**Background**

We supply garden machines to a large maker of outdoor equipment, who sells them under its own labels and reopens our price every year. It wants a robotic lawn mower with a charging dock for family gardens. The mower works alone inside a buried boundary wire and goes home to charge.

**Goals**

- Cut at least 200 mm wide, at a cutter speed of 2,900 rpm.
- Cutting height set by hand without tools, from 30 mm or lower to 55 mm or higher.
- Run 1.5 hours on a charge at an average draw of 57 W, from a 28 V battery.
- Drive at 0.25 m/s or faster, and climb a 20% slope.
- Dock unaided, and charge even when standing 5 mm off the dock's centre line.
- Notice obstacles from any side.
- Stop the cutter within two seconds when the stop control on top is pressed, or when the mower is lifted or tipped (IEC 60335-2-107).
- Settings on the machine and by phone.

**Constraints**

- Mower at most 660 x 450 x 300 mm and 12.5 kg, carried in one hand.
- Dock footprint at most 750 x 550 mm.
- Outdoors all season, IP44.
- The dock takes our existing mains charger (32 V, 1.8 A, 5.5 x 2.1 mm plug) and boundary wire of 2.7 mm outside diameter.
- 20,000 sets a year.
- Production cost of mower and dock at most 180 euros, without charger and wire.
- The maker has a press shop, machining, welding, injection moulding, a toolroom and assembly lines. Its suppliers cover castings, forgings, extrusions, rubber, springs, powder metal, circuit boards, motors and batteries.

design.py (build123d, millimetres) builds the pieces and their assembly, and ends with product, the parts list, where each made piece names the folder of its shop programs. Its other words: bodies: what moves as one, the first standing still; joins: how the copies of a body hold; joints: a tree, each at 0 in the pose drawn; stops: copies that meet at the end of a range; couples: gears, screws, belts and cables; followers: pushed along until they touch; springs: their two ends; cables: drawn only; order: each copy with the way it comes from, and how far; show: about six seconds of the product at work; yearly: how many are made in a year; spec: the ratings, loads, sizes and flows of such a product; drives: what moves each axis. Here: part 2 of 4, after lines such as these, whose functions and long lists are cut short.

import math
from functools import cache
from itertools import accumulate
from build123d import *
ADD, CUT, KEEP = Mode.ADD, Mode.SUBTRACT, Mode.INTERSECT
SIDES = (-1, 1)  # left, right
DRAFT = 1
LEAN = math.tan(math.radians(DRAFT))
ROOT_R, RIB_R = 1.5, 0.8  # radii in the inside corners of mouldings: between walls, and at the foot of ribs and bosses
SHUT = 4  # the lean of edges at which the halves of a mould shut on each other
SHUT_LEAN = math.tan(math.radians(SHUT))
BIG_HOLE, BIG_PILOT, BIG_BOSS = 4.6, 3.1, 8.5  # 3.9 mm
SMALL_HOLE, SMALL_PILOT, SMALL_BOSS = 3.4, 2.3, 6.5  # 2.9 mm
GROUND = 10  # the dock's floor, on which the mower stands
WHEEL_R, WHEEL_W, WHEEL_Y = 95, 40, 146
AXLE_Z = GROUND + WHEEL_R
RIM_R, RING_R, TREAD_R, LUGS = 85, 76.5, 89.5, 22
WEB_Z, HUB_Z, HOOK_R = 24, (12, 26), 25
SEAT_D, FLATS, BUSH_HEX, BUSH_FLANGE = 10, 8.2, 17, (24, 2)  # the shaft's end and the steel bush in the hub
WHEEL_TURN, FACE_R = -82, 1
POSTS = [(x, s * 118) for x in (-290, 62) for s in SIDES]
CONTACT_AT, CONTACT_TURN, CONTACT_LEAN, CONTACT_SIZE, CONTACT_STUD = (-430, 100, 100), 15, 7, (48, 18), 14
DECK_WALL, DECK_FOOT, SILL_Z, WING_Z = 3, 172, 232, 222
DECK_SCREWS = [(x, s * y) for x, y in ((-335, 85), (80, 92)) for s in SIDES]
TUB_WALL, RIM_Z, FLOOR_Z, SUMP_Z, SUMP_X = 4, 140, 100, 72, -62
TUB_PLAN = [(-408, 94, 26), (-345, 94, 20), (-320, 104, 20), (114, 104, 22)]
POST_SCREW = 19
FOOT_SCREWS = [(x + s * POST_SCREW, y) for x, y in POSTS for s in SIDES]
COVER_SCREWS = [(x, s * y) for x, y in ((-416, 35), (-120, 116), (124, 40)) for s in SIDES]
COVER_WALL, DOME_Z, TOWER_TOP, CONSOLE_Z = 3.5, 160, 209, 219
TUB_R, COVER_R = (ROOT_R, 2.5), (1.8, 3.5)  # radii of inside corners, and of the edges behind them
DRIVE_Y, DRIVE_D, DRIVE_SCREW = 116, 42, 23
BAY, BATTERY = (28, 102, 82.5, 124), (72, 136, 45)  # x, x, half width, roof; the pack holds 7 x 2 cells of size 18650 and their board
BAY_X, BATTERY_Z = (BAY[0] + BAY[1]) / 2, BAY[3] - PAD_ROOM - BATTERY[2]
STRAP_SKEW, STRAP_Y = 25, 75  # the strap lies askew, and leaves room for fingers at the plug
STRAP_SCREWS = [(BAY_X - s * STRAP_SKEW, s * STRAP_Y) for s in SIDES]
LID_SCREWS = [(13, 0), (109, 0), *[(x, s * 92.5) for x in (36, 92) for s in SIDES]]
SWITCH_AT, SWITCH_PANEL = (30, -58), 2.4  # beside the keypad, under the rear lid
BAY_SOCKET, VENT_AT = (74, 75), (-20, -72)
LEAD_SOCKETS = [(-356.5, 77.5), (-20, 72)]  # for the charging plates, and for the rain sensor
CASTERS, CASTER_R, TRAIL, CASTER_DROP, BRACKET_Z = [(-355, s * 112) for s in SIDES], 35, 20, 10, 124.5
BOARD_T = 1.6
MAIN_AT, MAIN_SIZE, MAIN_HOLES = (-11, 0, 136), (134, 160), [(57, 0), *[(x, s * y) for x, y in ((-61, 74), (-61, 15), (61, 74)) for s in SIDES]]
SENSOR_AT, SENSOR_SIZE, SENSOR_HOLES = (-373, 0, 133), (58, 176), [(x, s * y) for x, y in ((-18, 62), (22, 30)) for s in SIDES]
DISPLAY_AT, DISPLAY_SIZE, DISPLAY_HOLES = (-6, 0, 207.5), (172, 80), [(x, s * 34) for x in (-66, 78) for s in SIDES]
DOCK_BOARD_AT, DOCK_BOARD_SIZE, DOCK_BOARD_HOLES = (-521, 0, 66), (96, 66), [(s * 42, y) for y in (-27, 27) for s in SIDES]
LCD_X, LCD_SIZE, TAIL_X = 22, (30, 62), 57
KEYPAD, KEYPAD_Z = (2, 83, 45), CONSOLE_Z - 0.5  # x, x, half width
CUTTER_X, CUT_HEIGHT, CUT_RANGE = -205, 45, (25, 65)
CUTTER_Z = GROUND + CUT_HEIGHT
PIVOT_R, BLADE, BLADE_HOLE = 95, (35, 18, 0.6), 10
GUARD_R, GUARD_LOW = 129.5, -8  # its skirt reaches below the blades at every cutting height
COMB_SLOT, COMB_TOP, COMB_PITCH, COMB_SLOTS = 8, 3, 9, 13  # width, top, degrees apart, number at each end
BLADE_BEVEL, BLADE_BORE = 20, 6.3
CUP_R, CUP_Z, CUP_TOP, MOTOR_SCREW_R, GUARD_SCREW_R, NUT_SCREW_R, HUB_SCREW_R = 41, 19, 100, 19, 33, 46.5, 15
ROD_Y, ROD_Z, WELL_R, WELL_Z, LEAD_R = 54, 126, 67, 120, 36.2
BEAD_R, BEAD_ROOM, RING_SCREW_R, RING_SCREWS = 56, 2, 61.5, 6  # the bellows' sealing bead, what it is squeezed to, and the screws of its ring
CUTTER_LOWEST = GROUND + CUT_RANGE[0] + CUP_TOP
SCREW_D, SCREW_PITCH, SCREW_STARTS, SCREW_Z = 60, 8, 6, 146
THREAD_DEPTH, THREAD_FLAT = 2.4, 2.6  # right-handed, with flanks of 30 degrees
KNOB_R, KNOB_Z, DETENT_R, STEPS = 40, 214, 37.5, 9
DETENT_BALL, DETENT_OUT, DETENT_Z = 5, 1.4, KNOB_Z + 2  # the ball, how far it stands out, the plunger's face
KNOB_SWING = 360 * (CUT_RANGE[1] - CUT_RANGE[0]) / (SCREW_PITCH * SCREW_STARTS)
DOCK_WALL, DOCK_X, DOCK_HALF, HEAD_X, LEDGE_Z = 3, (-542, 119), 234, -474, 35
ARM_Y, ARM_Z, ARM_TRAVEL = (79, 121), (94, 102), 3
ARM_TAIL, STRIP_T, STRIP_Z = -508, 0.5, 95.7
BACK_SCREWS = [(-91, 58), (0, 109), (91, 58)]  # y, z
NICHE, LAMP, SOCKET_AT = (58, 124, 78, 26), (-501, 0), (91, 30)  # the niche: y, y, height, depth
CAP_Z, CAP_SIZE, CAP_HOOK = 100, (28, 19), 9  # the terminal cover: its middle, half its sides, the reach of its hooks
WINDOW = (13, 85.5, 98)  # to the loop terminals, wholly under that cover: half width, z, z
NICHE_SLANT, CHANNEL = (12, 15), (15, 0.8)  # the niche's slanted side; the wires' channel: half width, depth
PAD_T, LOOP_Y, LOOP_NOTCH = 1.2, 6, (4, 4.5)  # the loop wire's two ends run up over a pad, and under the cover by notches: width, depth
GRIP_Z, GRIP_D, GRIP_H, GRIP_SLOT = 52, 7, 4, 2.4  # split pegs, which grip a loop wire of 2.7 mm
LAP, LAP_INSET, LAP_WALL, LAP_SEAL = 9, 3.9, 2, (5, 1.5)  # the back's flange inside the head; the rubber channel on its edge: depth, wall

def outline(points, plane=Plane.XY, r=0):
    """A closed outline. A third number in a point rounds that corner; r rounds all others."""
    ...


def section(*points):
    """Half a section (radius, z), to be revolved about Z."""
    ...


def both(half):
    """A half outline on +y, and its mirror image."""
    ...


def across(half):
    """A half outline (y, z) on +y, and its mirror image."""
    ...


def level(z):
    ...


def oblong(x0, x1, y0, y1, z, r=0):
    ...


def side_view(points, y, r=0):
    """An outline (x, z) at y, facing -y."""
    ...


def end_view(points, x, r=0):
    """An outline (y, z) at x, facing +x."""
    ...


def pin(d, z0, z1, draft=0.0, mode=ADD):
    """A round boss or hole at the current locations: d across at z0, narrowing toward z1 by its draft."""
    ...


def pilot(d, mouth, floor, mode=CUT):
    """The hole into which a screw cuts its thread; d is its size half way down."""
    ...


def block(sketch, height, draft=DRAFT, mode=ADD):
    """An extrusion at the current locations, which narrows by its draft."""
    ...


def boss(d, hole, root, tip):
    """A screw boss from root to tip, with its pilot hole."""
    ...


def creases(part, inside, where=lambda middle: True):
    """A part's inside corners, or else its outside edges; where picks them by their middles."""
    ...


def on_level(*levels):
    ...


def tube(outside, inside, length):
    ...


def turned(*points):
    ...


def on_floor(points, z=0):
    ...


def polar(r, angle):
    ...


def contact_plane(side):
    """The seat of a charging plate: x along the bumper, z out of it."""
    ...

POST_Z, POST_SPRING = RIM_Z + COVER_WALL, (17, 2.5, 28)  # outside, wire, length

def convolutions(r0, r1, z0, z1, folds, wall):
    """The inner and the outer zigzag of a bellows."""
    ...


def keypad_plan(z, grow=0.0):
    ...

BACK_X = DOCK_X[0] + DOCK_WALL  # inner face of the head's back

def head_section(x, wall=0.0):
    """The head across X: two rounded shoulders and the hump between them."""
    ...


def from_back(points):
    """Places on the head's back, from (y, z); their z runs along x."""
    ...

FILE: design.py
def dock_board_plane():
    """The dock board stands upright, its parts toward the mower."""
    return Plane(DOCK_BOARD_AT, (0, 1, 0), (1, 0, 0))


def niche(wall):
    (y0, y1, high, deep), (wide, long) = NICHE, NICHE_SLANT
    with BuildPart() as part:
        extrude(end_view([(y0 - wall, -5), (y1 + wall, -5), (y1 + wall, high + wall), (y0 - wall, high + wall)], DOCK_X[0]), deep + wall, taper=DRAFT)
        split(bisect_by=Plane((DOCK_X[0] + deep, y0 + wide, 0), z_dir=(wide, -long, 0)).offset(wall), keep=Keep.BOTTOM)
    return part.part


def niche_foot():
    """All under the niche's walls, which rise from the ground toward the inside."""
    x = DOCK_X[0]
    return extrude(side_view([(x - 5, -9), (x - 5, 0), (x, 0), (x + 40, 40 * SHUT_LEAN), (x + 40, -9)], 150), 150, mode=Mode.PRIVATE)


def head_band(x0, x1, outer, inner, lean=0.0):
    """A band along the head's sides and top, between two insets. The foot stays open, and drains."""
    with BuildPart() as band:
        loft([head_section(x0, outer), head_section(x1, outer + lean)])
        loft([head_section(x0, inner), head_section(x1, inner - lean)], mode=CUT)
        extrude(side_view([(x0, 0), (x1, 0), (x1, 9 + lean), (x0, 9)], 240), 480, mode=CUT)
    return band.part


def make_dock_seal():
    """Its two legs grip the flange, and the head squeezes the outer one by a fifth."""
    (deep, wall), tip, outer, inner = LAP_SEAL, BACK_X + LAP, LAP_INSET + 0.15, LAP_INSET + LAP_WALL - 0.15
    with BuildPart() as seal:
        add(head_band(tip - deep, tip + wall, outer - wall - 0.1, inner + wall))
        add(head_band(tip - deep, tip, outer, inner), mode=CUT)
    return seal.part


def make_dock_back():
    x, seam, (w, h) = DOCK_X[0], NICHE[2], CAP_SIZE
    window = lambda grow, at: end_view(across([(WINDOW[0] + grow, WINDOW[1] - grow), (WINDOW[0] + grow, WINDOW[2] + grow)]), at, 2 + grow)
    with BuildPart() as back:
        extrude(head_section(x, DOCK_WALL), DOCK_WALL)
        add(head_band(BACK_X, BACK_X + LAP, LAP_INSET, LAP_INSET + LAP_WALL, 0.1))
        add(niche(2.6))
        extrude(side_view([(x, seam + 0.3), (x + 0.6, seam + 0.9), (x, seam + 1.5)], 137), 274, mode=CUT)  # the seam under the hump
        extrude(end_view(across([(38, DOCK_WALL), (38, seam)]), x), -PAD_T)  # pad with the wires' channel
        extrude(end_view(across([(CHANNEL[0], 0), (CHANNEL[0], 64)]), x + CHANNEL[1]), -3, mode=CUT)
        block(end_view(across([(w + 2.5, seam), (w + 2.5, CAP_Z + h + 2.5, 6.5)]), x), -3, 3)  # plinth round the terminal cover
        block(end_view(across([(w + 0.3, seam), (w + 0.3, CAP_Z + h + 0.3, 4.3)]), x), -3, 0, CUT)
        block(window(1.6, x), -4)  # a collar under the cover leads water past the window
        block(window(0, x), -4, -DRAFT, CUT)
        extrude(window(0, x), DOCK_WALL, mode=CUT)
        block(end_view(across([(LOOP_Y + 2, seam), (LOOP_Y + 2, WINDOW[1] + 1)]), x - PAD_T), -4, -DRAFT, CUT)  # the wires cross its sill
        add(niche(0), mode=CUT)
        add(niche_foot(), mode=CUT)
        for place, (y, z) in zip(from_back(BACK_SCREWS), BACK_SCREWS):  # screw wells
            start = x + NICHE[3] * (y > 0)
            with Locations(place):
                pin(13, HEAD_X - 20, start + 0.5, -DRAFT)
                pin(8.4, HEAD_X - 23, start - 0.5, -DRAFT, CUT)
                pin(BIG_HOLE, HEAD_X - 20, HEAD_X - 23, mode=CUT)
        with Locations(from_back([(u, DOCK_BOARD_AT[2] + v) for u, v in DOCK_BOARD_HOLES])):
            boss(SMALL_BOSS, SMALL_PILOT, BACK_X - 1, DOCK_BOARD_AT[0])
        with Locations(from_back([(s * sum(ARM_Y) / 2, sum(ARM_Z) / 2) for s in SIDES])):  # spring pegs, which stop the arms
            boss(SMALL_BOSS, 2.6, BACK_X - 1, ARM_TAIL - 8 - ARM_TRAVEL)
        with Locations(from_back([(s * LOOP_Y, GRIP_Z) for s in SIDES])):  # grips for the loop wire's ends
            root = x + CHANNEL[1]
            pin(GRIP_D, root, root - GRIP_H, DRAFT)
            block(oblong(-GRIP_SLOT / 2, GRIP_SLOT / 2, -GRIP_D, GRIP_D, root), -GRIP_H, -0.6, CUT)
        for s in SIDES:  # slots for the cover's hooks, and the ledges behind which they catch
            y, z = s * w, CAP_Z
            block(end_view([(y - s, z - 4), (y + 2.4 * s, z - 4), (y + 2.4 * s, z + 4), (y - s, z + 4)], BACK_X), CAP_HOOK - DOCK_WALL, DRAFT)
            block(end_view([(y - 2.7 * s, z - 4.2), (y + 0.05 * s, z - 4.2), (y + 0.05 * s, z + 4.2), (y - 2.7 * s, z + 4.2)], x), CAP_HOOK + 1, -0.6, CUT)
        with Locations(from_back([SOCKET_AT])):
            pin(12.3, x + NICHE[3], x + NICHE[3] + 3, mode=CUT)
    return back.part


def cap_hook():
    """Its barb is ramped both ways, so that a pull of 30 N takes the cover off."""
    x, z = CAP_SIZE[0], -CAP_HOOK
    with BuildPart() as hook:
        extrude(side_view([(x - 2, 0), (x - 0.05, 0), (x + 0.1, z), (x + 0.7, z - 0.6), (x + 0.7, z - 1), (x - 0.4, z - 3.5), (x - 1.3, z - 3.5)], 5), 10)
        block(oblong(x - 4, x + 4, -4, 4, 0), z - 4, 0.6, KEEP)
    return hook.part


def make_terminal_cover():
    """It lies with its rim on z = 0."""
    w, h = CAP_SIZE
    with BuildPart() as cover:
        block(oblong(-w, w, -h, h, 0, 4), 8, 3)
        fillet(cover.faces().sort_by(Axis.Z)[-1].edges(), 1.5)
        block(oblong(2 - w, w - 2, 2 - h, h - 2, 0, 2), 6, 3, CUT)
        with Locations([(s * LOOP_Y, -h) for s in SIDES]):  # notches for the loop wire
            block(oblong(-LOOP_NOTCH[0] / 2, LOOP_NOTCH[0] / 2, -1, 4, 0), LOOP_NOTCH[1], SHUT, CUT)
        with Locations((0, -h, 30)):  # thumb hollow
            Sphere(23, mode=CUT)
        with PolarLocations(0, 2):
            add(cap_hook())
    return cover.part


def strip_plane(side):
    """Where a dock contact meets its charging plate: x runs back toward the dock, z up."""
    face = contact_plane(side) * Pos(0, 0, 2.5)
    normal = Plane(face).z_dir
    back = Vector(normal.X, normal.Y, 0).normalized()
    return Plane(face.position + back * ((face.position.Z - STRIP_Z) * math.tan(math.radians(CONTACT_LEAN))) + Vector(0, 0, STRIP_Z - face.position.Z), back, (0, 0, 1))


STRIP_SIZE, STRIP_BEND = (20, 26, 5.5), 1.5  # length, width, height of its lip
STRIP_SCREW, STRIP_LEAD = 9, 17


@cache
def make_dock_contact():
    long, wide, high = STRIP_SIZE
    lean = math.tan(math.radians(CONTACT_LEAN))
    thick = STRIP_T * math.hypot(1, lean)
    with BuildPart() as strip:
        extrude(side_view([(long, 0), (long, STRIP_T), (thick - STRIP_T * lean, STRIP_T, STRIP_BEND), (thick - (high + STRIP_T * lean) * lean, high + STRIP_T * lean), (-high * lean, high), (0, 0, STRIP_BEND + STRIP_T)], wide / 2), wide)
        with Locations((STRIP_SCREW, 0, 0)):
            pin(2.5, 0, STRIP_T, mode=CUT)
        with Locations((STRIP_LEAD, 0, 0)):  # the lead is soldered in here
            pin(1.6, 0, STRIP_T, mode=CUT)
    return strip.part


def arm_plan(wall, z):
    y0, y1 = ARM_Y
    edge = strip_plane(1).from_local_coords
    a, b = (edge((STRIP_BEND + 0.4 + wall, y, 0)) for y in (0, -1))
    front = lambda y: a.X + (b.X - a.X) * (y - a.Y) / (b.Y - a.Y)
    return outline([(ARM_TAIL + wall, y0 + wall), (front(y0 + wall), y0 + wall, 3 - wall), (front(y1 - wall), y1 - wall, 3 - wall), (ARM_TAIL + wall, y1 - wall)], level(z))


@cache
def make_right_contact_arm():
    z0, z1 = ARM_Z
    middle = sum(ARM_Y) / 2
    with BuildPart() as arm:
        block(arm_plan(0, z0), z1 - z0, 0.6)
        block(oblong(ARM_TAIL, ARM_TAIL + 4, ARM_Y[0] - 2.5, ARM_Y[1] + 2.5, z0), z1 - z0, 0.6)  # ears that stop it
        block(oblong(ARM_TAIL - 8, ARM_TAIL + 1, middle - 2.6, middle + 2.6, z0 + 2), 4, 0.6)  # spring peg
        block(arm_plan(2, z0), z1 - z0 - 2, 0.6, CUT)
        for y in (84.5, 89, 93.5, 98, 116):  # ribs, where it leaves the head
            block(oblong(ARM_TAIL + 1, HEAD_X + 15, y - 0.7, y + 0.7, z1 - 1), z0 - z1 + 1, 0.6)
        extrude(oblong(ARM_TAIL - 1, ARM_TAIL + 3, middle + 9, middle + 13, z0), 3, mode=CUT)
        with Locations(strip_plane(1)):
            block(oblong(-2, 5, -STRIP_SIZE[1] / 2 - 0.4, STRIP_SIZE[1] / 2 + 0.4, STRIP_T), -3, 0, CUT)
            with Locations((STRIP_SCREW, 0, 0)):
                pin(5.2, z1 - STRIP_Z - 1, STRIP_T, 1)
                pilot(1.7, STRIP_T, z1 - STRIP_Z - 0.75)
    return arm.part


def make_left_contact_arm():
    with BuildPart() as arm:
        add(mirror(make_right_contact_arm(), Plane.XZ, mode=Mode.PRIVATE))
    return arm.part


ARM_SPRING = (9, 0.7, ARM_TAIL - BACK_X)  # outside, wire, fitted length


def make_contact_spring():
    return tube(ARM_SPRING[0], ARM_SPRING[0] - 2 * ARM_SPRING[1], ARM_SPRING[2])


# ---------------------------------------------------------------- sealed chassis

def tub_plan(z, grow=0.0, top=RIM_Z):
    """The tub's outline at the level z, grown outward; it narrows with its draft from the level top."""
    grow -= abs(top - z) * LEAN
    points = [(x + grow * along, y + grow, r + grow * convex) for (x, y, r), along, convex in zip(TUB_PLAN, (-1, -0.2, -0.2, 1), (1, -1, 1, 1))]
    return outline(both(points), level(z))


def tub_body(wall):
    """The shallow front over the cutter, and the sump for motors and battery."""
    floor, sump, (root, edge) = FLOOR_Z + wall, SUMP_Z + wall, TUB_R[::-1 if wall else 1]
    with BuildPart() as body:
        loft([tub_plan(z, -wall) for z in (SUMP_Z - 1, RIM_Z + wall)])
        extrude(side_view([(-450, 60), (150, 60), (150, sump), (SUMP_X + wall + 0.5, sump, edge + 0.5), (SUMP_X + wall, floor, 3 + wall), (-450, floor)], 130), 260, mode=CUT)
        fillet(creases(body.part, False, lambda p: p.Z < RIM_Z - 1), edge)
        with Locations((CUTTER_X, 0, 0)):  # the well for the bellows
            pin(2 * (WELL_R + wall) + 0.8, FLOOR_Z - 1, WELL_Z + min(wall, 3), DRAFT, CUT)
        x0, x1, half, roof = BAY
        thin = min(wall, 3)
        block(oblong(x0 - thin - 0.9, x1 + thin + 0.9, -half - thin - 0.9, half + thin + 0.9, SUMP_Z - 1, 4 + thin), roof + thin - SUMP_Z + 1, DRAFT, CUT)
        fillet(creases(body.part, True), root)
        fillet(creases(body.part, False, on_level(floor, sump) if wall else on_level(floor)), edge)  # the bay's mouth stays square, for its gasket
    return body.part


def drive_plane(side):
    """The seat of a wheel drive: z runs out along the axle, y up."""
    return Plane((0, side * DRIVE_Y, AXLE_Z), (-side, 0, 0), (0, side, 0))


DRIVE_SCREWS = [(a * DRIVE_SCREW, b * DRIVE_SCREW, 0) for a in SIDES for b in SIDES]


def on_board(at, holes):
    return [(at[0] + x, at[1] + y, 0) for x, y in holes]


def outward(points):
    """Places round the tub's rim, their x pointing away from it."""
    return [Pos(x, y, 0) * Rot(0, 0, math.copysign(90, y) if abs(y) > 100 else 0 if x > 0 else 180) for x, y in points]


def clip_room():
    """Over a caster's bracket, where its clips and magnet sink in."""
    return extrude(oblong(-11.5, 10, -9, 9, BRACKET_Z), RIM_Z - BRACKET_Z, taper=-SHUT, mode=Mode.PRIVATE)


def tub_fittings():
    """What stands outside the tub's wall: a screw lug, a caster bracket and the seat of a wheel drive."""
    with BuildPart() as lug:
        pin(BIG_BOSS + 0.4, RIM_Z, RIM_Z - 16, 0.6)
        block(oblong(-16, 0, -1.4, 1.4, RIM_Z), -16, 0.6)
        block(oblong(-12, -1, -3.6, 3.6, RIM_Z), -3.5, 0.6)
        pilot(BIG_PILOT, RIM_Z, RIM_Z - 16)
    with BuildPart() as bracket:
        pin(17, BRACKET_Z, FLOOR_Z, 0.6)
        with GridLocations(0, 10.4, 1, 2):
            block(oblong(-22, -3, -1.7, 1.7, RIM_Z - 4), FLOOR_Z - RIM_Z + 4, 0.6)
        add(clip_room(), mode=CUT)
        pin(9.92, FLOOR_Z, BRACKET_Z, mode=CUT)
    with BuildPart() as seat:
        pin(DRIVE_D + 9.4, -14.5, 0, 0.6)
        with Locations(DRIVE_SCREWS):
            pin(BIG_BOSS + 0.3, -14.5, 0, 0.6)
        with PolarLocations(0, 4, 45):
            block(oblong(24, 30, -1.4, 1.4, -14.5), 14.5, 0.6)
    return [*[place * lug.part for place in outward(FOOT_SCREWS + COVER_SCREWS)], *[place * bracket.part for place in outward(CASTERS)], *[drive_plane(s) * seat.part for s in SIDES]]


CABLE_Y, CABLE_Z = 84, 122
FLOOR_BOSSES = {at[2]: [p for p in on_board(at, holes) if p[0] < 0] for at, holes in ((MAIN_AT, MAIN_HOLES), (SENSOR_AT, SENSOR_HOLES))}  # by their height
ROOF_BOSSES = [p for p in on_board(MAIN_AT, MAIN_HOLES) if p[0] > 0]  # on the battery bay
ROD_SOCKETS = [(CUTTER_X, s * ROD_Y, 0) for s in SIDES]


def tub_room():
    """The inside, less its ribs and bosses."""
    with BuildPart() as ribs:
        with Locations(on_floor([(x, s * 59) for x in (-310, -280, -130, -90) for s in SIDES], FLOOR_Z + 3)):  # they stiffen the floor
            block(oblong(-1.1, 1.1, -45, 45, 0), 10)
        with GridLocations(0, 152, 1, 2):
            block(oblong(-394, SUMP_X - 10, -1.1, 1.1, FLOOR_Z + 3), 9)
        with Locations([Pos(x, s * CABLE_Y) * Rot(0, 0, 90 - 90 * s) for x in (-255, -180) for s in SIDES]):  # forks that hold the cables from the nose
            block(oblong(-1.2, 1.2, -5, 19, FLOOR_Z + 3), CABLE_Z + 5 - FLOOR_Z - 3, 0.6)
            block(oblong(-2, 2, -2.3, 2.3, CABLE_Z - 2.2), 8, -DRAFT, CUT)
        for z, places in FLOOR_BOSSES.items():
            with Locations(places):
                pin(SMALL_BOSS + 0.6, FLOOR_Z + 3, z, 0.6)
        with Locations((CUTTER_X, 0, 0)), PolarLocations(RING_SCREW_R, RING_SCREWS):  # blind bosses for the bellows' ring
            pin(SMALL_BOSS + 0.2, WELL_Z + 2, WELL_Z + 12, 0.6)
        with Locations(ROOF_BOSSES):
            pin(SMALL_BOSS + 0.2, BAY[3] + 2, MAIN_AT[2], 0.6)
        with Locations(on_floor(LID_SCREWS)):
            pin(BIG_BOSS + 0.3, SUMP_Z + 3, SUMP_Z + 16, 0.6)
        with Locations(ROD_SOCKETS):
            pin(14.4, WELL_Z + 2, CUTTER_LOWEST, 0.6)
    with BuildPart() as room:
        add(tub_body(TUB_WALL))
        add(ribs.part, mode=CUT)
        fillet(creases(room.part, False, on_level(FLOOR_Z + TUB_WALL, WELL_Z + 3, BAY[3] + 3)), RIB_R)
    return room.part


def tub_underside():
    """What hangs in the tub's well and bay."""
    with BuildPart() as fittings:
        with Locations((CUTTER_X, 0, 0)):  # collar that centres the bellows
            add(turned((0, WELL_Z + 1), (49, WELL_Z + 1), (49, WELL_Z), (46.6, WELL_Z, RIB_R), (46.5, WELL_Z - 5), (0, WELL_Z - 5)))
        with Locations(on_floor(STRAP_SCREWS)):
            pin(BIG_BOSS + 2 * (BAY[3] + 1 - BATTERY_Z) * LEAN * 0.6, BAY[3] + 1, BATTERY_Z, 0.6)
        with Locations((BAY_X, 0, 0)), PolarLocations(0, 2):  # ribs that place the battery
            long, wide = (v / 2 + 0.2 for v in BATTERY[:2])
            block(oblong(-STRAP_SKEW - 1.2, -STRAP_SKEW + 1.2, wide, STRAP_Y - 3, BAY[3] + 1), -24, 0.6)
            with GridLocations(0, 80, 1, 2):
                block(oblong(long, long + 3, -1.2, 1.2, BAY[3] + 1), -24, 0.6)
    return fittings.part


def tub_holes():
    with BuildPart() as holes:
        extrude(tub_plan(RIM_Z, 3.5) - tub_plan(RIM_Z, -1), -2.8)  # groove for the sealing cord
        with Locations([drive_plane(s) for s in SIDES]):
            add(turned((0, 0), (DRIVE_D / 2 + 1.6, 0), (DRIVE_D / 2 + 1.6, -2.6), (DRIVE_D / 2 + 0.5, -2.6), (DRIVE_D / 2 + 0.3, -20), (0, -20)))
            with Locations(DRIVE_SCREWS):
                pilot(BIG_PILOT, 0, -13, ADD)
        with Locations((CUTTER_X, 0, 0)):  # the cup passes through here
            pin(87.4, WELL_Z - 5, WELL_Z + 3, 0.8)
            with PolarLocations(RING_SCREW_R, RING_SCREWS):
                pilot(SMALL_PILOT, WELL_Z, WELL_Z + 9.5, ADD)
        with Locations(ROD_SOCKETS):
            pin(7.92, ROD_Z, CUTTER_LOWEST)
            pin(6, WELL_Z + 3, ROD_Z)
        for z, places in FLOOR_BOSSES.items():
            with Locations(places):
                pilot(SMALL_PILOT, z, z - 11, ADD)
                pin(3.7, FLOOR_Z - 2, z - 13, 0.6)
        with Locations(ROOF_BOSSES):
            pilot(SMALL_PILOT, MAIN_AT[2], BAY[3] + 2.5, ADD)
        with Locations(on_floor(LID_SCREWS)):
            pilot(BIG_PILOT, SUMP_Z, SUMP_Z + 13.5, ADD)
        with Locations(on_floor(STRAP_SCREWS)):  # these bosses are cored from behind as well
            pilot(BIG_PILOT, BATTERY_Z, BATTERY_Z + 14, ADD)
            pin(BIG_BOSS - 3, BAY[3] + 5, BATTERY_Z + 16, 0.6)
        with Locations((*BAY_SOCKET, 0)):
            pin(12, BAY[3], BAY[3] + 3)
            pin(14.4, BAY[3], BAY[3] - ROOT_R, -DRAFT)  # a flat seat for the socket's flange
    return holes.part


def make_tub():
    with BuildPart() as tub:
        add(tub_body(0))
        loft([tub_plan(z, grow) for z, grow in ((RIM_Z - 5.2, -1), (RIM_Z - 5, 6), (RIM_Z, 6))], ruled=True)
        fillet(creases(tub.part, True), ROOT_R)
        add(tub_fittings())
        add(tub_room(), mode=CUT)
        add(tub_underside())
        add(tub_holes(), mode=CUT)
    return tub.part


def make_chassis_seal():
    with BuildPart() as cord:
        path = tub_plan(RIM_Z - 0.8, 1.25, top=RIM_Z - 0.8).wire()
        with BuildSketch(Plane(path @ 0, z_dir=path % 0)):
            Circle(2)
        sweep(path=path)
    return cord.part


def cover_body(wall):
    """Low nose, dome, the tower over the cutter, and the console with its wing for the main switch."""
    foot, (root, edge) = RIM_Z - 3 - wall, COVER_R[::-1 if wall else 1]
    with BuildPart() as towers:
        block(oblong(-98 + wall, 88 - wall, wall - 50, 50 - wall, DOME_Z - 5, 8 - wall), CONSOLE_Z - wall - DOME_Z + 5)
        with Locations((*SWITCH_AT, 0)):
            block(oblong(wall - 17.5, 17.5 - wall, wall - 13.5, 30, DOME_Z - 5, 6 - wall), CONSOLE_Z - wall - DOME_Z + 5)
        fillet(creases(towers.part, True), root)
        fillet(creases(towers.part, False, on_level(CONSOLE_Z - wall)), edge)
        block(oblong(CUTTER_X - 56 + wall, -42 - wall, wall - 68, 68 - wall, DOME_Z - 5, 16 - wall), TOWER_TOP - wall - DOME_Z + 5)
        fillet(creases(towers.part, False, on_level(TOWER_TOP - wall)), edge)
        fillet(creases(towers.part, True), root)
    with BuildPart() as body:
        loft([tub_plan(z, -TUB_WALL - 0.5 - wall, top=RIM_Z - 6) for z in (foot, DOME_Z + 1)])
        nose, dome = RIM_Z + 6.5 - wall, DOME_Z - wall
        extrude(side_view([(-450, nose), (-373 + wall, nose, root), (-370 + wall, dome, edge + 0.5), (150, dome), (150, DOME_Z + 4), (-450, DOME_Z + 4)], 130), 260, mode=CUT)
        fillet(creases(body.part, False, lambda p: p.Z > nose - 0.1), edge)
        add(towers.part)
        fillet(creases(body.part, True, on_level(dome)), root)
    return body.part


def cover_bosses():
    roof = TOWER_TOP - COVER_WALL
    with BuildPart() as bosses:
        with Locations(on_floor(DECK_SCREWS)):
            pin(BIG_BOSS + 0.3, DOME_Z - 1.5, DECK_FOOT, 0.6)
        with Locations((CUTTER_X, 0, 0)):
            add(turned((12.15, roof, ROOT_R + 0.3), (19, roof), (19, TOWER_TOP), (16, TOWER_TOP, ROOT_R), (15.9, KNOB_Z), (13.6, KNOB_Z), (13.6, KNOB_Z - 2.7), (12.25, KNOB_Z - 2.7)))  # bearing of the height screw
            with Locations((DETENT_R, 0, 0)):
                pin(10.4, TOWER_TOP, DETENT_Z - 1, 0.6)
        with Locations(ROD_SOCKETS):
            pin(14, TOWER_TOP - 2, TOWER_TOP - 9, 0.6)
        with Locations(on_board(DISPLAY_AT, DISPLAY_HOLES)):
            pin(SMALL_BOSS + 0.2, CONSOLE_Z - 2, DISPLAY_AT[2] + BOARD_T, 0.6)
    return bosses.part


def cover_holes():
    with BuildPart() as holes:
        with Locations(on_floor(FOOT_SCREWS + COVER_SCREWS)):
            pin(BIG_HOLE, RIM_Z, POST_Z)
        with Locations(on_floor(DECK_SCREWS)):
            pilot(BIG_PILOT, DECK_FOOT, DOME_Z, ADD)
        with Locations((CUTTER_X + DETENT_R, 0, 0)):
            pin(5.91, DETENT_Z - 1, DETENT_Z - 7.5)
        with BuildSketch(level(TOWER_TOP - 9)):  # the rods' ends: a hole, and a slot that takes up their spacing
            with Locations((CUTTER_X, ROD_Y)):
                Circle(4.1)
            with Locations((CUTTER_X, -ROD_Y)):
                SlotOverall(9.4, 8.2, rotation=90)
        extrude(amount=6.5)
        with Locations(on_board(DISPLAY_AT, DISPLAY_HOLES)):
            pilot(SMALL_PILOT, DISPLAY_AT[2] + BOARD_T, CONSOLE_Z - 1.5, ADD)
        extrude(keypad_plan(KEYPAD_Z, 0.2), 1)
        with Locations((LCD_X, 0, 0)):
            block(oblong(-LCD_SIZE[0] / 2 + 3, LCD_SIZE[0] / 2 - 3, -LCD_SIZE[1] / 2 + 3, LCD_SIZE[1] / 2 - 3, CONSOLE_Z, 2), -COVER_WALL, 3)
        block(oblong(TAIL_X - 1, TAIL_X + 1, -7, 7, CONSOLE_Z), -COVER_WALL, 3)  # slot for the keypad's tail
        with Locations((*SWITCH_AT, 0)):
            block(oblong(-9.7, 9.7, -6.5, 6.5, CONSOLE_Z), -SWITCH_PANEL, 0)
            block(oblong(-12, 12, -8, 8, CONSOLE_Z - SWITCH_PANEL, 1), SWITCH_PANEL - COVER_WALL - COVER_R[0], -3)
        with Locations(on_floor([*LEAD_SOCKETS, VENT_AT])):
            pin(12, DOME_Z - COVER_WALL, DOME_Z)
    return holes.part


def make_cover():
    with BuildPart() as cover:
        with BuildSketch(level(RIM_Z)):
            add(Pos(0, 0, -RIM_Z) * tub_plan(RIM_Z, 6))
            with Locations([place * Pos(-2, 0) for place in outward(POSTS)]):
                RectangleRounded(30, 2 * POST_SCREW + 13, 6)
            with Locations([place * Pos(-5, 0) for place in outward(COVER_SCREWS)]):
                SlotCenterToCenter(10, 9.6)
        extrude(amount=COVER_WALL)
        add(cover_body(0))
        fillet(creases(cover.part, True, on_level(POST_Z)), COVER_R[0])
        add(cover_body(COVER_WALL), mode=CUT)
        with Locations((CUTTER_X, 0, 0)):
            pin(30, TOWER_TOP - COVER_WALL, TOWER_TOP, mode=CUT)
        add(cover_bosses())
        add(cover_holes(), mode=CUT)
    return cover.part


LID_PLAN = both([(6, 9, 5), (21, 16, 5), (21, 100, 8), (109, 100, 15), (109, 14, 5), (116, 7, 5)])
GASKET_WINDOW = both([(BAY[0] - 1, BAY[2] + 1, 5), (BAY[1] + 0.5, BAY[2] + 1, 5)])


def lid_plan(z):
    return outline(LID_PLAN, level(z))


GASKET_T, GASKET_HOLE = 1.4, 7  # squeezed from 2


def make_battery_lid():
    with BuildPart() as lid:
        block(lid_plan(SUMP_Z - GASKET_T), -3, 0)
        with Locations(on_floor(LID_SCREWS)):  # collars reach through the gasket, and take the screws' force
            pin(GASKET_HOLE - 0.3, SUMP_Z - GASKET_T, SUMP_Z)
            pin(BIG_HOLE, SUMP_Z, SUMP_Z - 5, mode=CUT)
        for x in (45, 65, 85):
            block(oblong(x - 1, x + 1, -84, 84, SUMP_Z - GASKET_T - 3), -4)
    return lid.part


def make_battery_gasket():
    with BuildPart() as gasket:
        extrude(lid_plan(0), 2)
        extrude(outline(GASKET_WINDOW), 2, mode=CUT)
        with Locations(on_floor(LID_SCREWS)):
            pin(GASKET_HOLE, 0, 2, mode=CUT)
    return gasket.part


STRAP_SPAN = 2 * math.hypot(STRAP_SKEW, STRAP_Y)
STRAP, STRAP_CORNER = (16, STRAP_SPAN + 14, 1.5), 7


def make_battery_strap():
    with BuildPart() as strap:
        with BuildSketch():
            RectangleRounded(*STRAP[:2], STRAP_CORNER)
            with GridLocations(0, STRAP_SPAN, 1, 2):
                Circle(BIG_HOLE / 2, mode=CUT)
        extrude(amount=STRAP[2])
    return strap.part


# ---------------------------------------------------------------- wheels and their drives

def rim_profile():
    return [(RIM_R, 1.5), (RIM_R - 0.4, WHEEL_W - 3.5), (RING_R, WHEEL_W - 3.5, ROOT_R), (RING_R - 0.1, WHEEL_W)]


def bush_hexagon(z):
    with BuildSketch(level(z)) as hexagon:
        RegularPolygon(BUSH_HEX / 2, 6, major_radius=False)
        fillet(hexagon.vertices(), 1)
    return hexagon.sketch.face()


def bush_bore(z):
    with BuildSketch(level(z)) as bore:
        Circle(SEAT_D / 2 + 0.05)
        Rectangle(FLATS + 0.06, 2 * SEAT_D, mode=KEEP)
    return bore.sketch.face()


@cache
def make_wheel_bush():
    """The wheel is moulded round it. It takes the nut's force to the shaft's shoulder, and the torque from the flats."""
    z0, z1 = HUB_Z
    with BuildPart() as bush:
        pin(BUSH_FLANGE[0], z0, z0 + BUSH_FLANGE[1])
        extrude(bush_hexagon(z0), z1 - z0)
        extrude(bush_bore(z0), z1 - z0, mode=CUT)
    return bush.part


@cache
def make_wheel():
    """z runs outward from the wheel's inner face. Its lip is the orange ring."""
    z0, z1 = HUB_Z[0] + BUSH_FLANGE[1], HUB_Z[1]
    with BuildPart() as web_rib:
        block(oblong(0, RIM_R, -1.3, 1.3, WHEEL_W - 5), 5 - WHEEL_W)
        extrude(side_view([(11, z0 + 0.5), (24, z0 + 0.5), (45, 4), (RIM_R - 2, 4), (RIM_R - 2, WHEEL_W - 5), (74.5, WHEEL_W - 5), (73.5, WEB_Z - 1.5), (11, WEB_Z - 1.5)], 5), 10, mode=KEEP)
    with BuildPart() as wheel:
        revolve(section(*rim_profile(), (RING_R - 0.8, WHEEL_W + 0.7), (RING_R - 2.3, WHEEL_W + 0.7), (RING_R - 3, WHEEL_W), (72, WEB_Z, ROOT_R), (12.5, WEB_Z, RIB_R), (12.3, z1), (0, z1), (0, z0), (12.3, z0), (12.5, WEB_Z - 3, ROOT_R),
                        (75, WEB_Z - 3, 3), (76, WHEEL_W - 6.5, ROOT_R), (RIM_R - 3.4, WHEEL_W - 6.5, ROOT_R), (RIM_R - 3, 1.5)), Axis.Z)
        with PolarLocations(0, 9, 20):  # ribs behind the web
            add(web_rib.part)
        fillet(creases(wheel.part, True, on_level(WEB_Z - 3)), RIB_R)
        extrude(bush_hexagon(z0), z1 - z0, mode=CUT)  # the bush's room
        with PolarLocations(0, 3):  # slots for the face's hooks
            block(oblong(HOOK_R - 3.4, HOOK_R + 0.1, -3.6, 3.6, WEB_Z - 3), 3, 0, CUT)
    return wheel.part


@cache
def make_tyre():
    middle = WHEEL_W / 2
    with BuildPart() as tyre:
        revolve(section(*rim_profile(), (TREAD_R - 2.4, WHEEL_W), (TREAD_R - 0.4, WHEEL_W - 2), (TREAD_R, middle), (TREAD_R - 0.4, 1.5)), Axis.Z)
        for end, turn in ((WHEEL_W - 2.5, 0), (2, 180 / LUGS)):  # two staggered rows of lugs
            with PolarLocations(0, LUGS, turn):
                add(Solid.make_loft([outline([(TREAD_R - 1.5, -4.2 + k), (WHEEL_R - 2 * k, -2.4 + k), (WHEEL_R - 2 * k, 2.4 - k), (TREAD_R - 1.5, 4.2 - k)], level(z)).wire() for z, k in ((middle, 0), (end, 0.3))]))
    return tyre.part


def spokes(wall):
    """The hexagonal hub and the three forked spokes of a wheel face."""
    with BuildPart() as part:
        loft([outline([polar(r - 1.15 * wall, 30 + 60 * k) for k in range(6)], level(z)) for z, r in ((WEB_Z - wall, 23.5), (WHEEL_W - 3 - wall / 2, 23), (WHEEL_W - wall + 0.5, 19))], ruled=True)
        with PolarLocations(0, 3):
            block(outline(both([(8, 7.5 - wall), (25, 12 - wall), (52, 22 - wall), (55.5 + wall / 2, 32 - wall), (62 - wall, 30 - wall), (66 - wall, 17 - wall)]), level(WEB_Z - wall)), 11.5, 4)
    return part.part


def fork(grow, z):
    """The hollow between a spoke's two prongs."""
    return outline(both([(HOOK_R + 5 - grow, 3.5 + 0.7 * grow), (60 + 0.1 * grow, 15 + grow), (68 + grow, 14 + grow)]), level(z))


def hook_window():
    return oblong(HOOK_R, HOOK_R + 2, -3.3, 3.3, WEB_Z - 3.1)


def face_room():
    """The inside of hub and spokes."""
    with BuildPart() as room:
        add(spokes(2))
        with PolarLocations(0, 3):
            block(fork(2, WEB_Z - 3), 18, -DRAFT, CUT)
        fillet(creases(room.part, False, on_level(WEB_Z + 9.5)), FACE_R)
    return room.part


def snap_hook():
    with BuildPart() as hook:
        extrude(side_view([(HOOK_R - 2.2, WEB_Z + 10), (HOOK_R - 0.25, WEB_Z + 10), (HOOK_R, WEB_Z - 3.1), (HOOK_R + 0.7, WEB_Z - 3.1), (HOOK_R + 0.7, WEB_Z - 3.6), (HOOK_R - 0.6, WEB_Z - 6), (HOOK_R - 1.7, WEB_Z - 6)], 4), 8)
        block(oblong(HOOK_R - 5, HOOK_R + 5, -3, 3, WEB_Z + 10), -16, 0.6, KEEP)
    return hook.part


@cache
def make_wheel_face():
    with BuildPart() as star:
        pin(2 * RING_R, WEB_Z + 1, WEB_Z + 2)
        add(spokes(0))
        with PolarLocations(0, 3):
            block(fork(0, WEB_Z + 2), 14, -DRAFT, CUT)
        fillet(creases(star.part, True, on_level(WEB_Z + 2)), FACE_R)
        pin(139, WEB_Z, WHEEL_W + 1, mode=KEEP)
    with BuildPart() as face:
        revolve(section((0, WEB_Z), (70, WEB_Z), (RING_R - 3.6, WHEEL_W - 2.1), (RING_R - 3.6, WHEEL_W - 0.5), (RING_R - 5.6, WHEEL_W - 0.5), (68.4, WEB_Z + 2, FACE_R), (0, WEB_Z + 2)), Axis.Z)
        with PolarLocations(0, 3, 60):  # panels between the spokes
            block(outline(both([(32, 13), (50, 27), (60, 21), (64, 0)]), level(WEB_Z + 1), 2), 2.6, 15)
        add(star.part)
        add(face_room(), mode=CUT)
        with PolarLocations(0, 3):
            block(outline(both([(55, 11.5), (60, 13.5), (67, 12.5)]), level(WEB_Z)), 2 + FACE_R, -3, CUT)  # the wheel shows here
            block(hook_window(), 18, -DRAFT, CUT)
            add(snap_hook())
    return face.part


# Along the axle, from the seat on the tub: flange, collar, the two bearings, circlip, seal, wheel, thread.
FLANGE_T, COLLAR_Z, BEARING_Z, CLIP_Z, SEAL_Z = 4, 7, (14, 25), 33.1, 34.5
PIN_Z, PIN_D = 10.5, 3  # the cross pin that drives the shaft
SEAT_Z = WHEEL_Y + HUB_Z[0] - DRIVE_Y

THREAD_Z, SHAFT_END = SEAT_Z + HUB_Z[1] - HUB_Z[0] - 0.5, SEAT_Z + 26
SEAL_R = 15  # the seat of a DIN 3760 seal, 12 x 30 x 7


@cache
def make_gearmotor():
    with BuildPart() as case:
        revolve(section((0, -98), (18, -98), (20.5, -95.5), (20.5, -48), (DRIVE_D / 2, -48), (DRIVE_D / 2, 0), (14, 0), (14, 6), (4.05, 6), (4.05, -12), (0, -12)), Axis.Z)
        extrude(oblong(-29, 29, -29, 29, 0, 5), FLANGE_T)
        pin(8.1, -1, 6, mode=CUT)
        with Locations(DRIVE_SCREWS):
            pin(BIG_HOLE, 0, FLANGE_T, mode=CUT)
    return case.part


@cache
def make_gearmotor_output():
    with BuildPart() as shaft:
        pin(8, -11.9, 22)
        with Locations(Plane.YZ.shift_origin((0, 0, PIN_Z))):
            pin(PIN_D, -5, 5, mode=CUT)
    return shaft.part


@cache
def make_axle_housing():
    top = SEAL_Z + 7
    with BuildPart() as housing:
        block(oblong(-29, 29, -29, 29, FLANGE_T, 5), 4)
        pin(36.2, FLANGE_T, top, 0.8)
        with PolarLocations(0, 4):
            add(Solid.make_loft([oblong(16, r, -w, w, z).wire() for z, r, w in ((FLANGE_T + 3, 28, 1.4), (top - 12, 18.2, 1.1))]))
        revolve(section((0, FLANGE_T), (14.8, FLANGE_T), (14.28, FLANGE_T + 0.5), (14.06, BEARING_Z[0] + 8), (12.6, BEARING_Z[0] + 8), (12.6, BEARING_Z[1]), (14.06, BEARING_Z[1]), (14.18, SEAL_Z),
                        (SEAL_R - 0.05, SEAL_Z), (SEAL_R + 0.01, top - 0.5), (SEAL_R + 0.5, top), (0, top)), Axis.Z, mode=CUT)
        with Locations((0, 0, FLANGE_T)):  # groove for the O-ring against the motor's flange
            add(tube(DRIVE_D + 5.4, DRIVE_D, 1.55), mode=CUT)
        for z in BEARING_Z:  # straight ribs grip the bearings in the drafted bores
            with Locations((0, 0, z)), PolarLocations(0, 6, 15):
                block(oblong(13.96, 15, -0.3, 0.3, 0), 8, 0)
        with Locations(DRIVE_SCREWS):
            pin(BIG_HOLE, FLANGE_T, FLANGE_T + 4, mode=CUT)
    return housing.part


@cache
def make_wheel_shaft():
    r = SEAT_D / 2
    with BuildPart() as shaft:
        revolve(section((4.01, COLLAR_Z + 0.4), (4.41, COLLAR_Z), (8.2, COLLAR_Z), (8.5, COLLAR_Z + 0.3), (8.5, BEARING_Z[0]), (6, BEARING_Z[0]), (6, CLIP_Z), (5.75, CLIP_Z), (5.75, CLIP_Z + 1.1), (6, CLIP_Z + 1.1),
                        (6, SEAT_Z - 0.2), (5.8, SEAT_Z), (r - 0.2, SEAT_Z), (r - 0.2, SEAT_Z + 1), (r, SEAT_Z + 1), (r, THREAD_Z - 0.5), (r - 0.5, THREAD_Z), (3.2, THREAD_Z), (3.2, THREAD_Z + 2), (4, THREAD_Z + 2), (4, SHAFT_END - 0.8), (3.2, SHAFT_END), (0, SHAFT_END), (0, 26.4), (4.01, 24)), Axis.Z)
        for s in SIDES:
            extrude(oblong(s * FLATS / 2, s * 7, -7, 7, SEAT_Z), 20, mode=CUT)
        with Locations(Plane.YZ.shift_origin((0, 0, PIN_Z))):
            pin(PIN_D, -9, 9, mode=CUT)
    return shaft.part


# ---------------------------------------------------------------- casters; z = 0 on the ground

CROWN_Z, FORK_HALF, CASTER_W, STEM_D, FORK_BORE, AXLE_HOLE = 75, 20, 26, 7.8, 7.75, 8.1  # the stem falls by its own weight through two pressed 8 mm bushes
STEM_CLIP = BRACKET_Z + 1 + CASTER_DROP - GROUND
STEM_GROOVE, LIFT_MAGNET = (7, 0.95), (20, 8, 5)  # for a DIN 6799 clip; a ring magnet lies between two of them
STEM_CLIPS = (STEM_CLIP, STEM_CLIP + STEM_GROOVE[1] + LIFT_MAGNET[2] + 0.1)
STEM_TOP = STEM_CLIPS[1] + 3


def fork_side():
    return [(-12.7, CROWN_Z + 3.5, 3), (-13, CROWN_Z - 8, 10), (TRAIL - 10, CASTER_R - 12, 8), (TRAIL + 12, CASTER_R - 12, 8), (TRAIL + 10, CROWN_Z - 18, 20), (14, CROWN_Z + 3.5, 4)]


@cache
def make_caster_fork():
    with BuildPart() as fork:
        extrude(side_view(fork_side(), FORK_HALF), 2 * FORK_HALF)
        extrude(end_view(across([(FORK_HALF - 3, 15), (FORK_HALF - 3.9, CROWN_Z, 3)]), -20), 70, mode=CUT)
        pin(15.4, CROWN_Z + 3, FLOOR_Z - 1 - GROUND, DRAFT)
        pin(FORK_BORE, CROWN_Z, FLOOR_Z, mode=CUT)
        with Locations(Plane.XZ.shift_origin((TRAIL, 0, CASTER_R))):
            pin(AXLE_HOLE, -FORK_HALF, FORK_HALF, mode=CUT)
    return fork.part


@cache
def make_caster_stem():
    """It is knurled under the head, where it is pressed into the fork."""
    r = STEM_D / 2
    with BuildPart() as stem:
        revolve(section((0, CROWN_Z - 2.6), (6.5, CROWN_Z - 2.6), (6.5, CROWN_Z), (r, CROWN_Z), (r, STEM_TOP - 0.4), (r - 0.4, STEM_TOP), (0, STEM_TOP)), Axis.Z)
        with Locations([(0, 0, z) for z in STEM_CLIPS]):
            add(tube(STEM_D + 1, *STEM_GROOVE), mode=CUT)
    return stem.part


@cache
def make_caster_wheel():
    w = CASTER_W / 2
    half = [(CASTER_R, 0), (CASTER_R - 0.3, 8, 10), (CASTER_R - 2, w), (CASTER_R - 3.7, w), (CASTER_R - 3.9, 1.5), (7.6, 1.5), (7.3, FORK_HALF - 3.7), (4.25, FORK_HALF - 3.7), (4.1, 0)]
    with BuildPart() as wheel:
        revolve(section(*half, *[(p[0], -p[1], *p[2:]) for p in half[-2:0:-1]]), Axis.Z)
        for s in SIDES:
            with PolarLocations(0, 6):
                block(oblong(6.5, CASTER_R - 3, -1, 1, s), s * 9)
    return wheel.part


# ---------------------------------------------------------------- cutter and height unit; z = 0 at the blades

DISC_Z, MOTOR_Z = (1.3, 4.3), CUP_Z + 3
GUARD_Z, HUB_SET_Z, MOTOR_RING = CUP_Z - 5, 14, 48
HUB_FACE, HUB_TOP = DISC_Z[0] + 0.3, CUP_Z - 1
ROTOR_END, LIMITER = (2, 12), (4.3, 6, 10)  # the shaft's tapped hole; a motor screw's brass sleeve: bore, outside, head


@cache
def make_blade():
    """Its pivot is the origin. Both long edges are ground."""
    long, wide, thick = BLADE
    with BuildPart() as blade:
        extrude(end_view(across([(wide / 2, 0), (wide / 2 - thick / math.tan(math.radians(BLADE_BEVEL)), thick)]), -BLADE_HOLE), long)
        pin(BLADE_BORE, 0, thick, mode=CUT)
    return blade.part


def make_blade_disc():
    z0, z1 = DISC_Z
    with BuildPart() as disc:
        revolve(section((8.1, z0), (PIVOT_R + 7, z0), (PIVOT_R + 6.9, z1 + 3), (PIVOT_R + 4.9, z1 + 3), (PIVOT_R + 4.8, z1), (31.3, z1), (31.2, z1 + 5), (29.1, z1 + 5), (29, z1), (8.1, z1)), Axis.Z)
        with PolarLocations(0, 6):
            block(oblong(30, PIVOT_R + 6, -1, 1, z1), 3)
        with PolarLocations(PIVOT_R, 3):
            pin(10.4, z1, z0 + 9.5, DRAFT)
            pin(5, z0, z0 + 9.5, mode=CUT)
        with PolarLocations(HUB_SCREW_R, 3, 60):
            pin(4.5, z0, z1, mode=CUT)
    return disc.part


def make_cutter_hub():
    """A screw in the shaft's end clamps it against the shaft's collar; the set screw on the flat takes the torque."""
    z0, z1 = DISC_Z
    with BuildPart() as hub:
        revolve(section((4.01, HUB_FACE), (7.6, HUB_FACE), (8, HUB_FACE + 0.4), (8, z1), (21, z1), (21, z1 + 5.5), (10, z1 + 5.5), (10, HUB_TOP - 0.5), (9.5, HUB_TOP), (4.41, HUB_TOP), (4.01, HUB_TOP - 0.4)), Axis.Z)
        with PolarLocations(HUB_SCREW_R, 3, 60):
            pin(4, z1, z1 + 5.5, mode=CUT)
        with Locations(Plane.YZ.shift_origin((0, 0, HUB_SET_Z))):
            pin(4, 0, 11, mode=CUT)
    return hub.part


def comb():
    """Slots ahead of the disc and behind it: the grass stands up through them, and no finger passes."""
    slot = extrude(end_view(across([(COMB_SLOT / 2, GUARD_LOW), (COMB_SLOT / 2 - 0.4, COMB_TOP, 2)]), GUARD_R - 6), 8, mode=Mode.PRIVATE)
    return [Rot(0, 0, end + (k - (COMB_SLOTS - 1) / 2) * COMB_PITCH) * slot for end in (0, 180) for k in range(COMB_SLOTS)]


def make_guard():
    z, r = GUARD_Z, GUARD_R
    with BuildPart() as guard:
        revolve(section((24.5, z - 7), (27, z - 7), (27.2, z, ROOT_R), (r - 10, z, 3), (r - 4, z - 6, 3), (r - 3.6, GUARD_LOW), (r, GUARD_LOW), (r - 0.3, z - 4.8, 6), (r - 8.2, z + 3, 6), (36.6, z + 3), (36.5, CUP_Z), (34.5, CUP_Z), (34.4, z + 3), (24.7, z + 3)), Axis.Z)
        with PolarLocations(0, 12, 15):  # ribs: outside the bellows on top, and inside the blades' pivots below
            block(oblong(56, r - 12, -1, 1, z + 3), 5)
            block(oblong(26, PIVOT_R - 11, -1, 1, z), -3.5)
        fillet(creases(guard.part, True, lambda p: on_level(z, z + 3)(p) and math.hypot(p.X, p.Y) > 50), RIB_R)
        with PolarLocations(GUARD_SCREW_R, 3):
            pin(7, z + 3, CUP_Z)
            pin(SMALL_HOLE, z, CUP_Z, mode=CUT)
        add(comb(), mode=CUT)
    return guard.part


def make_cutter_motor():
    with BuildPart() as case:
        revolve(section((4.05, CUP_Z + 1), (12.5, CUP_Z + 1), (12.5, MOTOR_Z), (28.5, MOTOR_Z), (28.5, MOTOR_Z + 43), (26.5, MOTOR_Z + 45), (0, MOTOR_Z + 45), (0, MOTOR_Z + 40), (15.5, MOTOR_Z + 40), (15.5, MOTOR_Z + 9), (4.05, MOTOR_Z + 9)), Axis.Z)
        with PolarLocations(MOTOR_SCREW_R, 4, 45):
            pin(4, MOTOR_Z, MOTOR_Z + 8, mode=CUT)
    return case.part


def make_cutter_rotor():
    with BuildPart() as rotor:
        pin(8, ROTOR_END[0], MOTOR_Z + 10)
        pin(12, HUB_TOP, CUP_Z + 0.7)  # the collar on which the hub seats
        pin(4, *ROTOR_END, mode=CUT)
        extrude(oblong(3, 5, -5, 5, HUB_SET_Z - 3), 6, mode=CUT)  # its flat, closed at both ends
        pin(30, MOTOR_Z + 9.1, MOTOR_Z + 39.9)
    return rotor.part


def make_motor_cup():
    with BuildPart() as cup:
        revolve(section((12.6, CUP_Z), (CUP_R, CUP_Z), (CUP_R + 0.9, CUP_TOP), (CUP_R - 2.1, CUP_TOP), (CUP_R - 3, MOTOR_Z), (12.6, MOTOR_Z)), Axis.Z)
        with Locations((0, 0, MOTOR_Z - 1.15)):  # groove for the O-ring under the motor
            add(tube(MOTOR_RING + 4, MOTOR_RING, 1.15), mode=CUT)
        with PolarLocations(MOTOR_SCREW_R, 4, 45):
            pin(LIMITER[1] - 0.09, CUP_Z, MOTOR_Z, mode=CUT)
        with PolarLocations(GUARD_SCREW_R, 3):
            pin(SMALL_BOSS + 0.2, MOTOR_Z, CUP_Z + 12, 0.6)
            pilot(SMALL_PILOT, CUP_Z, CUP_Z + 10)
        with PolarLocations(NUT_SCREW_R, 3, 60):
            pin(SMALL_BOSS + 0.2, CUP_TOP, CUP_TOP - 10, 0.6)
            block(oblong(-6, 0, -1.3, 1.3, CUP_TOP), -10, 0.6)
            pilot(SMALL_PILOT, CUP_TOP, CUP_TOP - 10)
    return cup.part


NUT_TOP, STUD_Z = CUP_TOP + 25, CUP_TOP + 20
GUIDES = [((0, ROD_Y), 8.2), ((0, -ROD_Y), 8.7)]  # one rod guides, the other only keeps the nut from turning


def make_height_nut():
    """Six conical studs run in the screw's six grooves."""
    r = SCREW_D / 2 + 0.5
    with BuildPart() as nut:
        with BuildSketch(level(CUP_TOP)):
            Circle(CUP_R + 1)
            SlotCenterToCenter(2 * ROD_Y, 15, rotation=90)
            with PolarLocations(NUT_SCREW_R - 4, 3, 60):
                SlotCenterToCenter(8, 8)
        extrude(amount=3)
        pin(2 * r + 5.8, CUP_TOP + 3, NUT_TOP, 0.6)
        fillet(creases(nut.part, True, on_level(CUP_TOP + 3)), ROOT_R)
        revolve(section((CUP_R - 4.2, CUP_TOP), (CUP_R - 4.2, CUP_TOP - 2), (CUP_R - 2.3, CUP_TOP - 2), (CUP_R - 2.3, CUP_TOP)), Axis.Z)  # pilot in the cup
        with PolarLocations(0, 2, 90):
            block(oblong(r + 2, ROD_Y - 5, -1.3, 1.3, CUP_TOP + 3), NUT_TOP - CUP_TOP - 6, 0.6)
        fillet(creases(nut.part, True, lambda p: on_level(CUP_TOP + 3)(p) and abs(p.Y) < ROD_Y - 6), RIB_R)
        for place, bore in GUIDES:
            with Locations(place):
                pin(14.4, CUP_TOP + 3, NUT_TOP, 0.6)
                pin(bore, CUP_TOP, NUT_TOP, mode=CUT)
        for end in (CUP_TOP, NUT_TOP):
            pin(2 * r, STUD_Z, end, -0.6, CUT)
        with Locations((0, 0, STUD_Z)), PolarLocations(0, SCREW_STARTS), Locations(Plane.YZ):
            pin(2.6, r - THREAD_DEPTH, r + 0.6, -29)
        with PolarLocations(NUT_SCREW_R, 3, 60):
            pin(SMALL_HOLE, CUP_TOP, CUP_TOP + 3, mode=CUT)
        extrude(oblong(LEAD_R - 2.7, CUP_R + 5, -2.7, 2.7, CUP_TOP - 2, 2.6), 5 + ROOT_R, mode=CUT)  # the motor's lead is laid in here
    return nut.part


SPIGOT_TOP, SCREW_TOP = KNOB_Z + 12, TOWER_TOP - COVER_WALL - 0.2


def screw_thread():
    """The threaded barrel: its cross-section, twisted by one turn for each lead."""
    crest, turn = SCREW_D / 2, 360 / (SCREW_PITCH * SCREW_STARTS)
    root, flat, step = crest - THREAD_DEPTH, THREAD_FLAT * turn, 360 / SCREW_STARTS
    flank = step / 2 - flat
    with BuildSketch(level(SCREW_Z)) as lobes:
        with BuildLine():
            for k in range(SCREW_STARTS):
                angle = (SCREW_Z - CUTTER_Z - STUD_Z) * turn + k * step - flat / 2
                for r0, r1, span in ((root, root, flat), (root, crest, flank), (crest, crest, flat), (crest, root, flank)):
                    ThreePointArc(polar(r0, angle), polar((r0 + r1) / 2, angle + span / 2), polar(r1, angle + span))
                    angle += span
        make_face()
    return Solid.extrude_linear_with_rotation(lobes.sketch.face(), (0, 0, SCREW_Z), (0, 0, SCREW_TOP - SCREW_Z), (SCREW_TOP - SCREW_Z) * turn)


def make_height_screw():
    """In the chassis' own heights."""
    r, top = SCREW_D / 2 - THREAD_DEPTH, SCREW_TOP
    with BuildPart() as screw:
        add(screw_thread())
        revolve(section((0, top - 1), (16, top - 1), (16, top), (12, top, ROOT_R), (12, KNOB_Z), (11.8, SPIGOT_TOP, ROOT_R + 0.3), (1.6, SPIGOT_TOP), (1.48, KNOB_Z), (0, KNOB_Z)), Axis.Z)
        revolve(section((0, SCREW_Z), (0, KNOB_Z - 2), (4, KNOB_Z - 2), (4.2, SPIGOT_TOP - 3, ROOT_R), (8, SPIGOT_TOP - 3, ROOT_R), (8.4, top - 3, ROOT_R + 3), (r - 2.7, top - 3, ROOT_R), (r - 2.1, SCREW_Z)), Axis.Z, mode=CUT)
        block(oblong(10, 14, -9, 9, KNOB_Z + 0.5), 13, -DRAFT, CUT)  # flat for the knob
    return screw.part


def knob_steps():
    return [KNOB_SWING * (k / (STEPS - 1) - 0.5) for k in range(STEPS)]


NOTCH_Z = DETENT_Z + DETENT_OUT + DETENT_BALL / 2 * (math.sqrt(2) - 1)  # the root of a notch of 90 degrees


def make_height_knob():
    z, top, deep = DETENT_Z + 0.2, KNOB_Z + 15, 3
    with BuildPart() as knob:
        revolve(section((BIG_HOLE / 2, SPIGOT_TOP), (11.95, SPIGOT_TOP, ROOT_R), (12.1, KNOB_Z), (15, KNOB_Z), (15.2, top - 2.6, ROOT_R), (KNOB_R - 4.2, top - 2.6, ROOT_R), (KNOB_R - 4, z), (KNOB_R, z), (KNOB_R, NOTCH_Z), (KNOB_R - 0.3, top, 2), (BIG_HOLE / 2, top)), Axis.Z)
        block(oblong(9.95, 13, -6, 6, SPIGOT_TOP + 1), KNOB_Z + 0.6 - SPIGOT_TOP - 1, 0.6)
        for s in SIDES:  # the grip
            block(oblong(s * 7, s * (KNOB_R - 8), -1.8, 1.8, top - 0.5, 1.5), 10, 2)
        fillet(creases(knob.part, True, on_level(top)), RIB_R)
        with Locations([Rot(0, 0, angle) for angle in knob_steps()]):
            block(oblong(-KNOB_R + 2.5, -KNOB_R + 7.5, -0.5, 0.5, top - 0.4), 1, 0, CUT)  # a tick for each 5 mm
            add(extrude(end_view([(-deep, NOTCH_Z - deep), (deep, NOTCH_Z - deep), (0, NOTCH_Z)], KNOB_R - 6), 7, mode=Mode.PRIVATE), mode=CUT)  # its notch for the detent
    return knob.part


BELLOWS_Z = (CUTTER_Z + CUP_Z - 2, WELL_Z)
BELLOWS_HIGH, RING_Z = BELLOWS_Z[1] - BELLOWS_Z[0], WELL_Z - BEAD_ROOM
BELLOWS_FOLDS = (44.5, 50.5, 3.5, BELLOWS_HIGH - 7.5, 5)


def make_bellows():
    """The guard squeezes its lower flange from 2.5 to 2 against the cup, and the ring its upper bead against the tub."""
    z, r = BELLOWS_HIGH - BEAD_ROOM, BEAD_R
    inner, outer = convolutions(*BELLOWS_FOLDS, 0.9)
    with BuildPart() as bellows:
        revolve(section((37.5, 0), (46.5, 0), *outer, (48.1, z - 4.4), (48.1, z), (r + 1.5, z), (r + 1.5, z + 1.5), (r + 1, z + 1.5), (r + 0.6, z + 2.5), (r - 0.6, z + 2.5), (r - 1, z + 1.5),
                        (46.6, z + 1.5), (46.6, z - 4.2), *inner[::-1], (44.5, 2.5), (37.5, 2.5)), Axis.Z)
    return bellows.part


def make_bellows_ring():
    """It passes over the folds. Its collars seat on the tub, and take the screws' force."""
    z, r = RING_Z, BEAD_R
    with BuildPart() as ring:
        revolve(section((r - 2, z), (RING_SCREW_R + 4, z), (RING_SCREW_R + 3.9, z - 3), (r + 0.4, z - 3), (r + 0.2, z - 10), (r - 1.8, z - 10)), Axis.Z)
        with PolarLocations(RING_SCREW_R, RING_SCREWS):
            pin(SMALL_BOSS, z, WELL_Z)
            pin(SMALL_HOLE, WELL_Z, z - 3, mode=CUT)
    return ring.part


# ---------------------------------------------------------------- circuit boards, bare

def board(size, holes):
    with BuildPart() as laminate:
        with BuildSketch():
            RectangleRounded(*size, 3)
            with Locations(holes):
                Circle(1.6, mode=CUT)
        extrude(amount=BOARD_T)
    return laminate.part


def make_main_board():
    return board(MAIN_SIZE, MAIN_HOLES)


def make_sensor_board():
    with BuildPart() as laminate:
        add(board(SENSOR_SIZE, SENSOR_HOLES))
        for s in SIDES:  # it follows the tub's corners
            x, y = -SENSOR_SIZE[0] / 2, s * SENSOR_SIZE[1] / 2
            extrude(outline([(x, y), (x + 15, y), (x, y - s * 15)]), BOARD_T, mode=CUT)
    return laminate.part


def make_display_board():
    return board(DISPLAY_SIZE, DISPLAY_HOLES)


def make_dock_board():
    return board(DOCK_BOARD_SIZE, DOCK_BOARD_HOLES)


# ---------------------------------------------------------------- bought parts, drawn simply

def tapping_screw(d, length):
    """A pan head screw for plastics."""
    head, high = 1.9 * d, 0.83 * d
    with BuildPart() as screw:
        revolve(section((0, -length), (0.1 * d, -length), (d / 2, 0.8 * d - length), (d / 2, 0), (head / 2, 0), (head / 2, 0.58 * high), (0.33 * head, high), (0, high)), Axis.Z)
        with PolarLocations(0, 2, 0, 180):
            block(oblong(-0.5 * d, 0.5 * d, -0.11 * d, 0.11 * d, 0.45 * high), high, 0, CUT)
    return screw.part


def socket_screw(d, length, head, high, key, dome=0.0):
    with BuildPart() as screw:
        revolve(section((0, -length), (0.39 * d, -length), (d / 2, 0.12 * d - length), (d / 2, 0), (head / 2, 0), (head / 2, high * (1 - dome) - 0.01), (head / 2 * (1 - 0.7 * dome) - 0.01, high), (0, high)), Axis.Z)
        with BuildSketch(level(high)):
            RegularPolygon(key / 2, 6, major_radius=False)
        extrude(amount=-0.55 * high, mode=CUT)
    return screw.part


def set_screw(d, length):
    with BuildPart() as screw:
        revolve(section((0, -length), (0.39 * d, -length), (d / 2, 0.12 * d - length), (d / 2, 0), (0, 0)), Axis.Z)
        with BuildSketch():
            RegularPolygon(d / 4, 6, major_radius=False)
        extrude(amount=-1.5, mode=CUT)
    return screw.part


def nut(d, flats, high, collar=0.0):
    with BuildPart() as part:
        with BuildSketch():
            RegularPolygon(flats / 2, 6, major_radius=False)
        extrude(amount=high)
        if collar:
            pin(0.94 * flats, high, high + collar, 20)
        pin(d, 0, high + collar, mode=CUT)
    return part.part


def open_ring(outside, inside, thick, gap):
    with BuildPart() as clip:
        add(tube(outside, inside, thick))
        extrude(oblong(0, outside, -gap / 2, gap / 2, 0), thick, mode=CUT)
    return clip.part
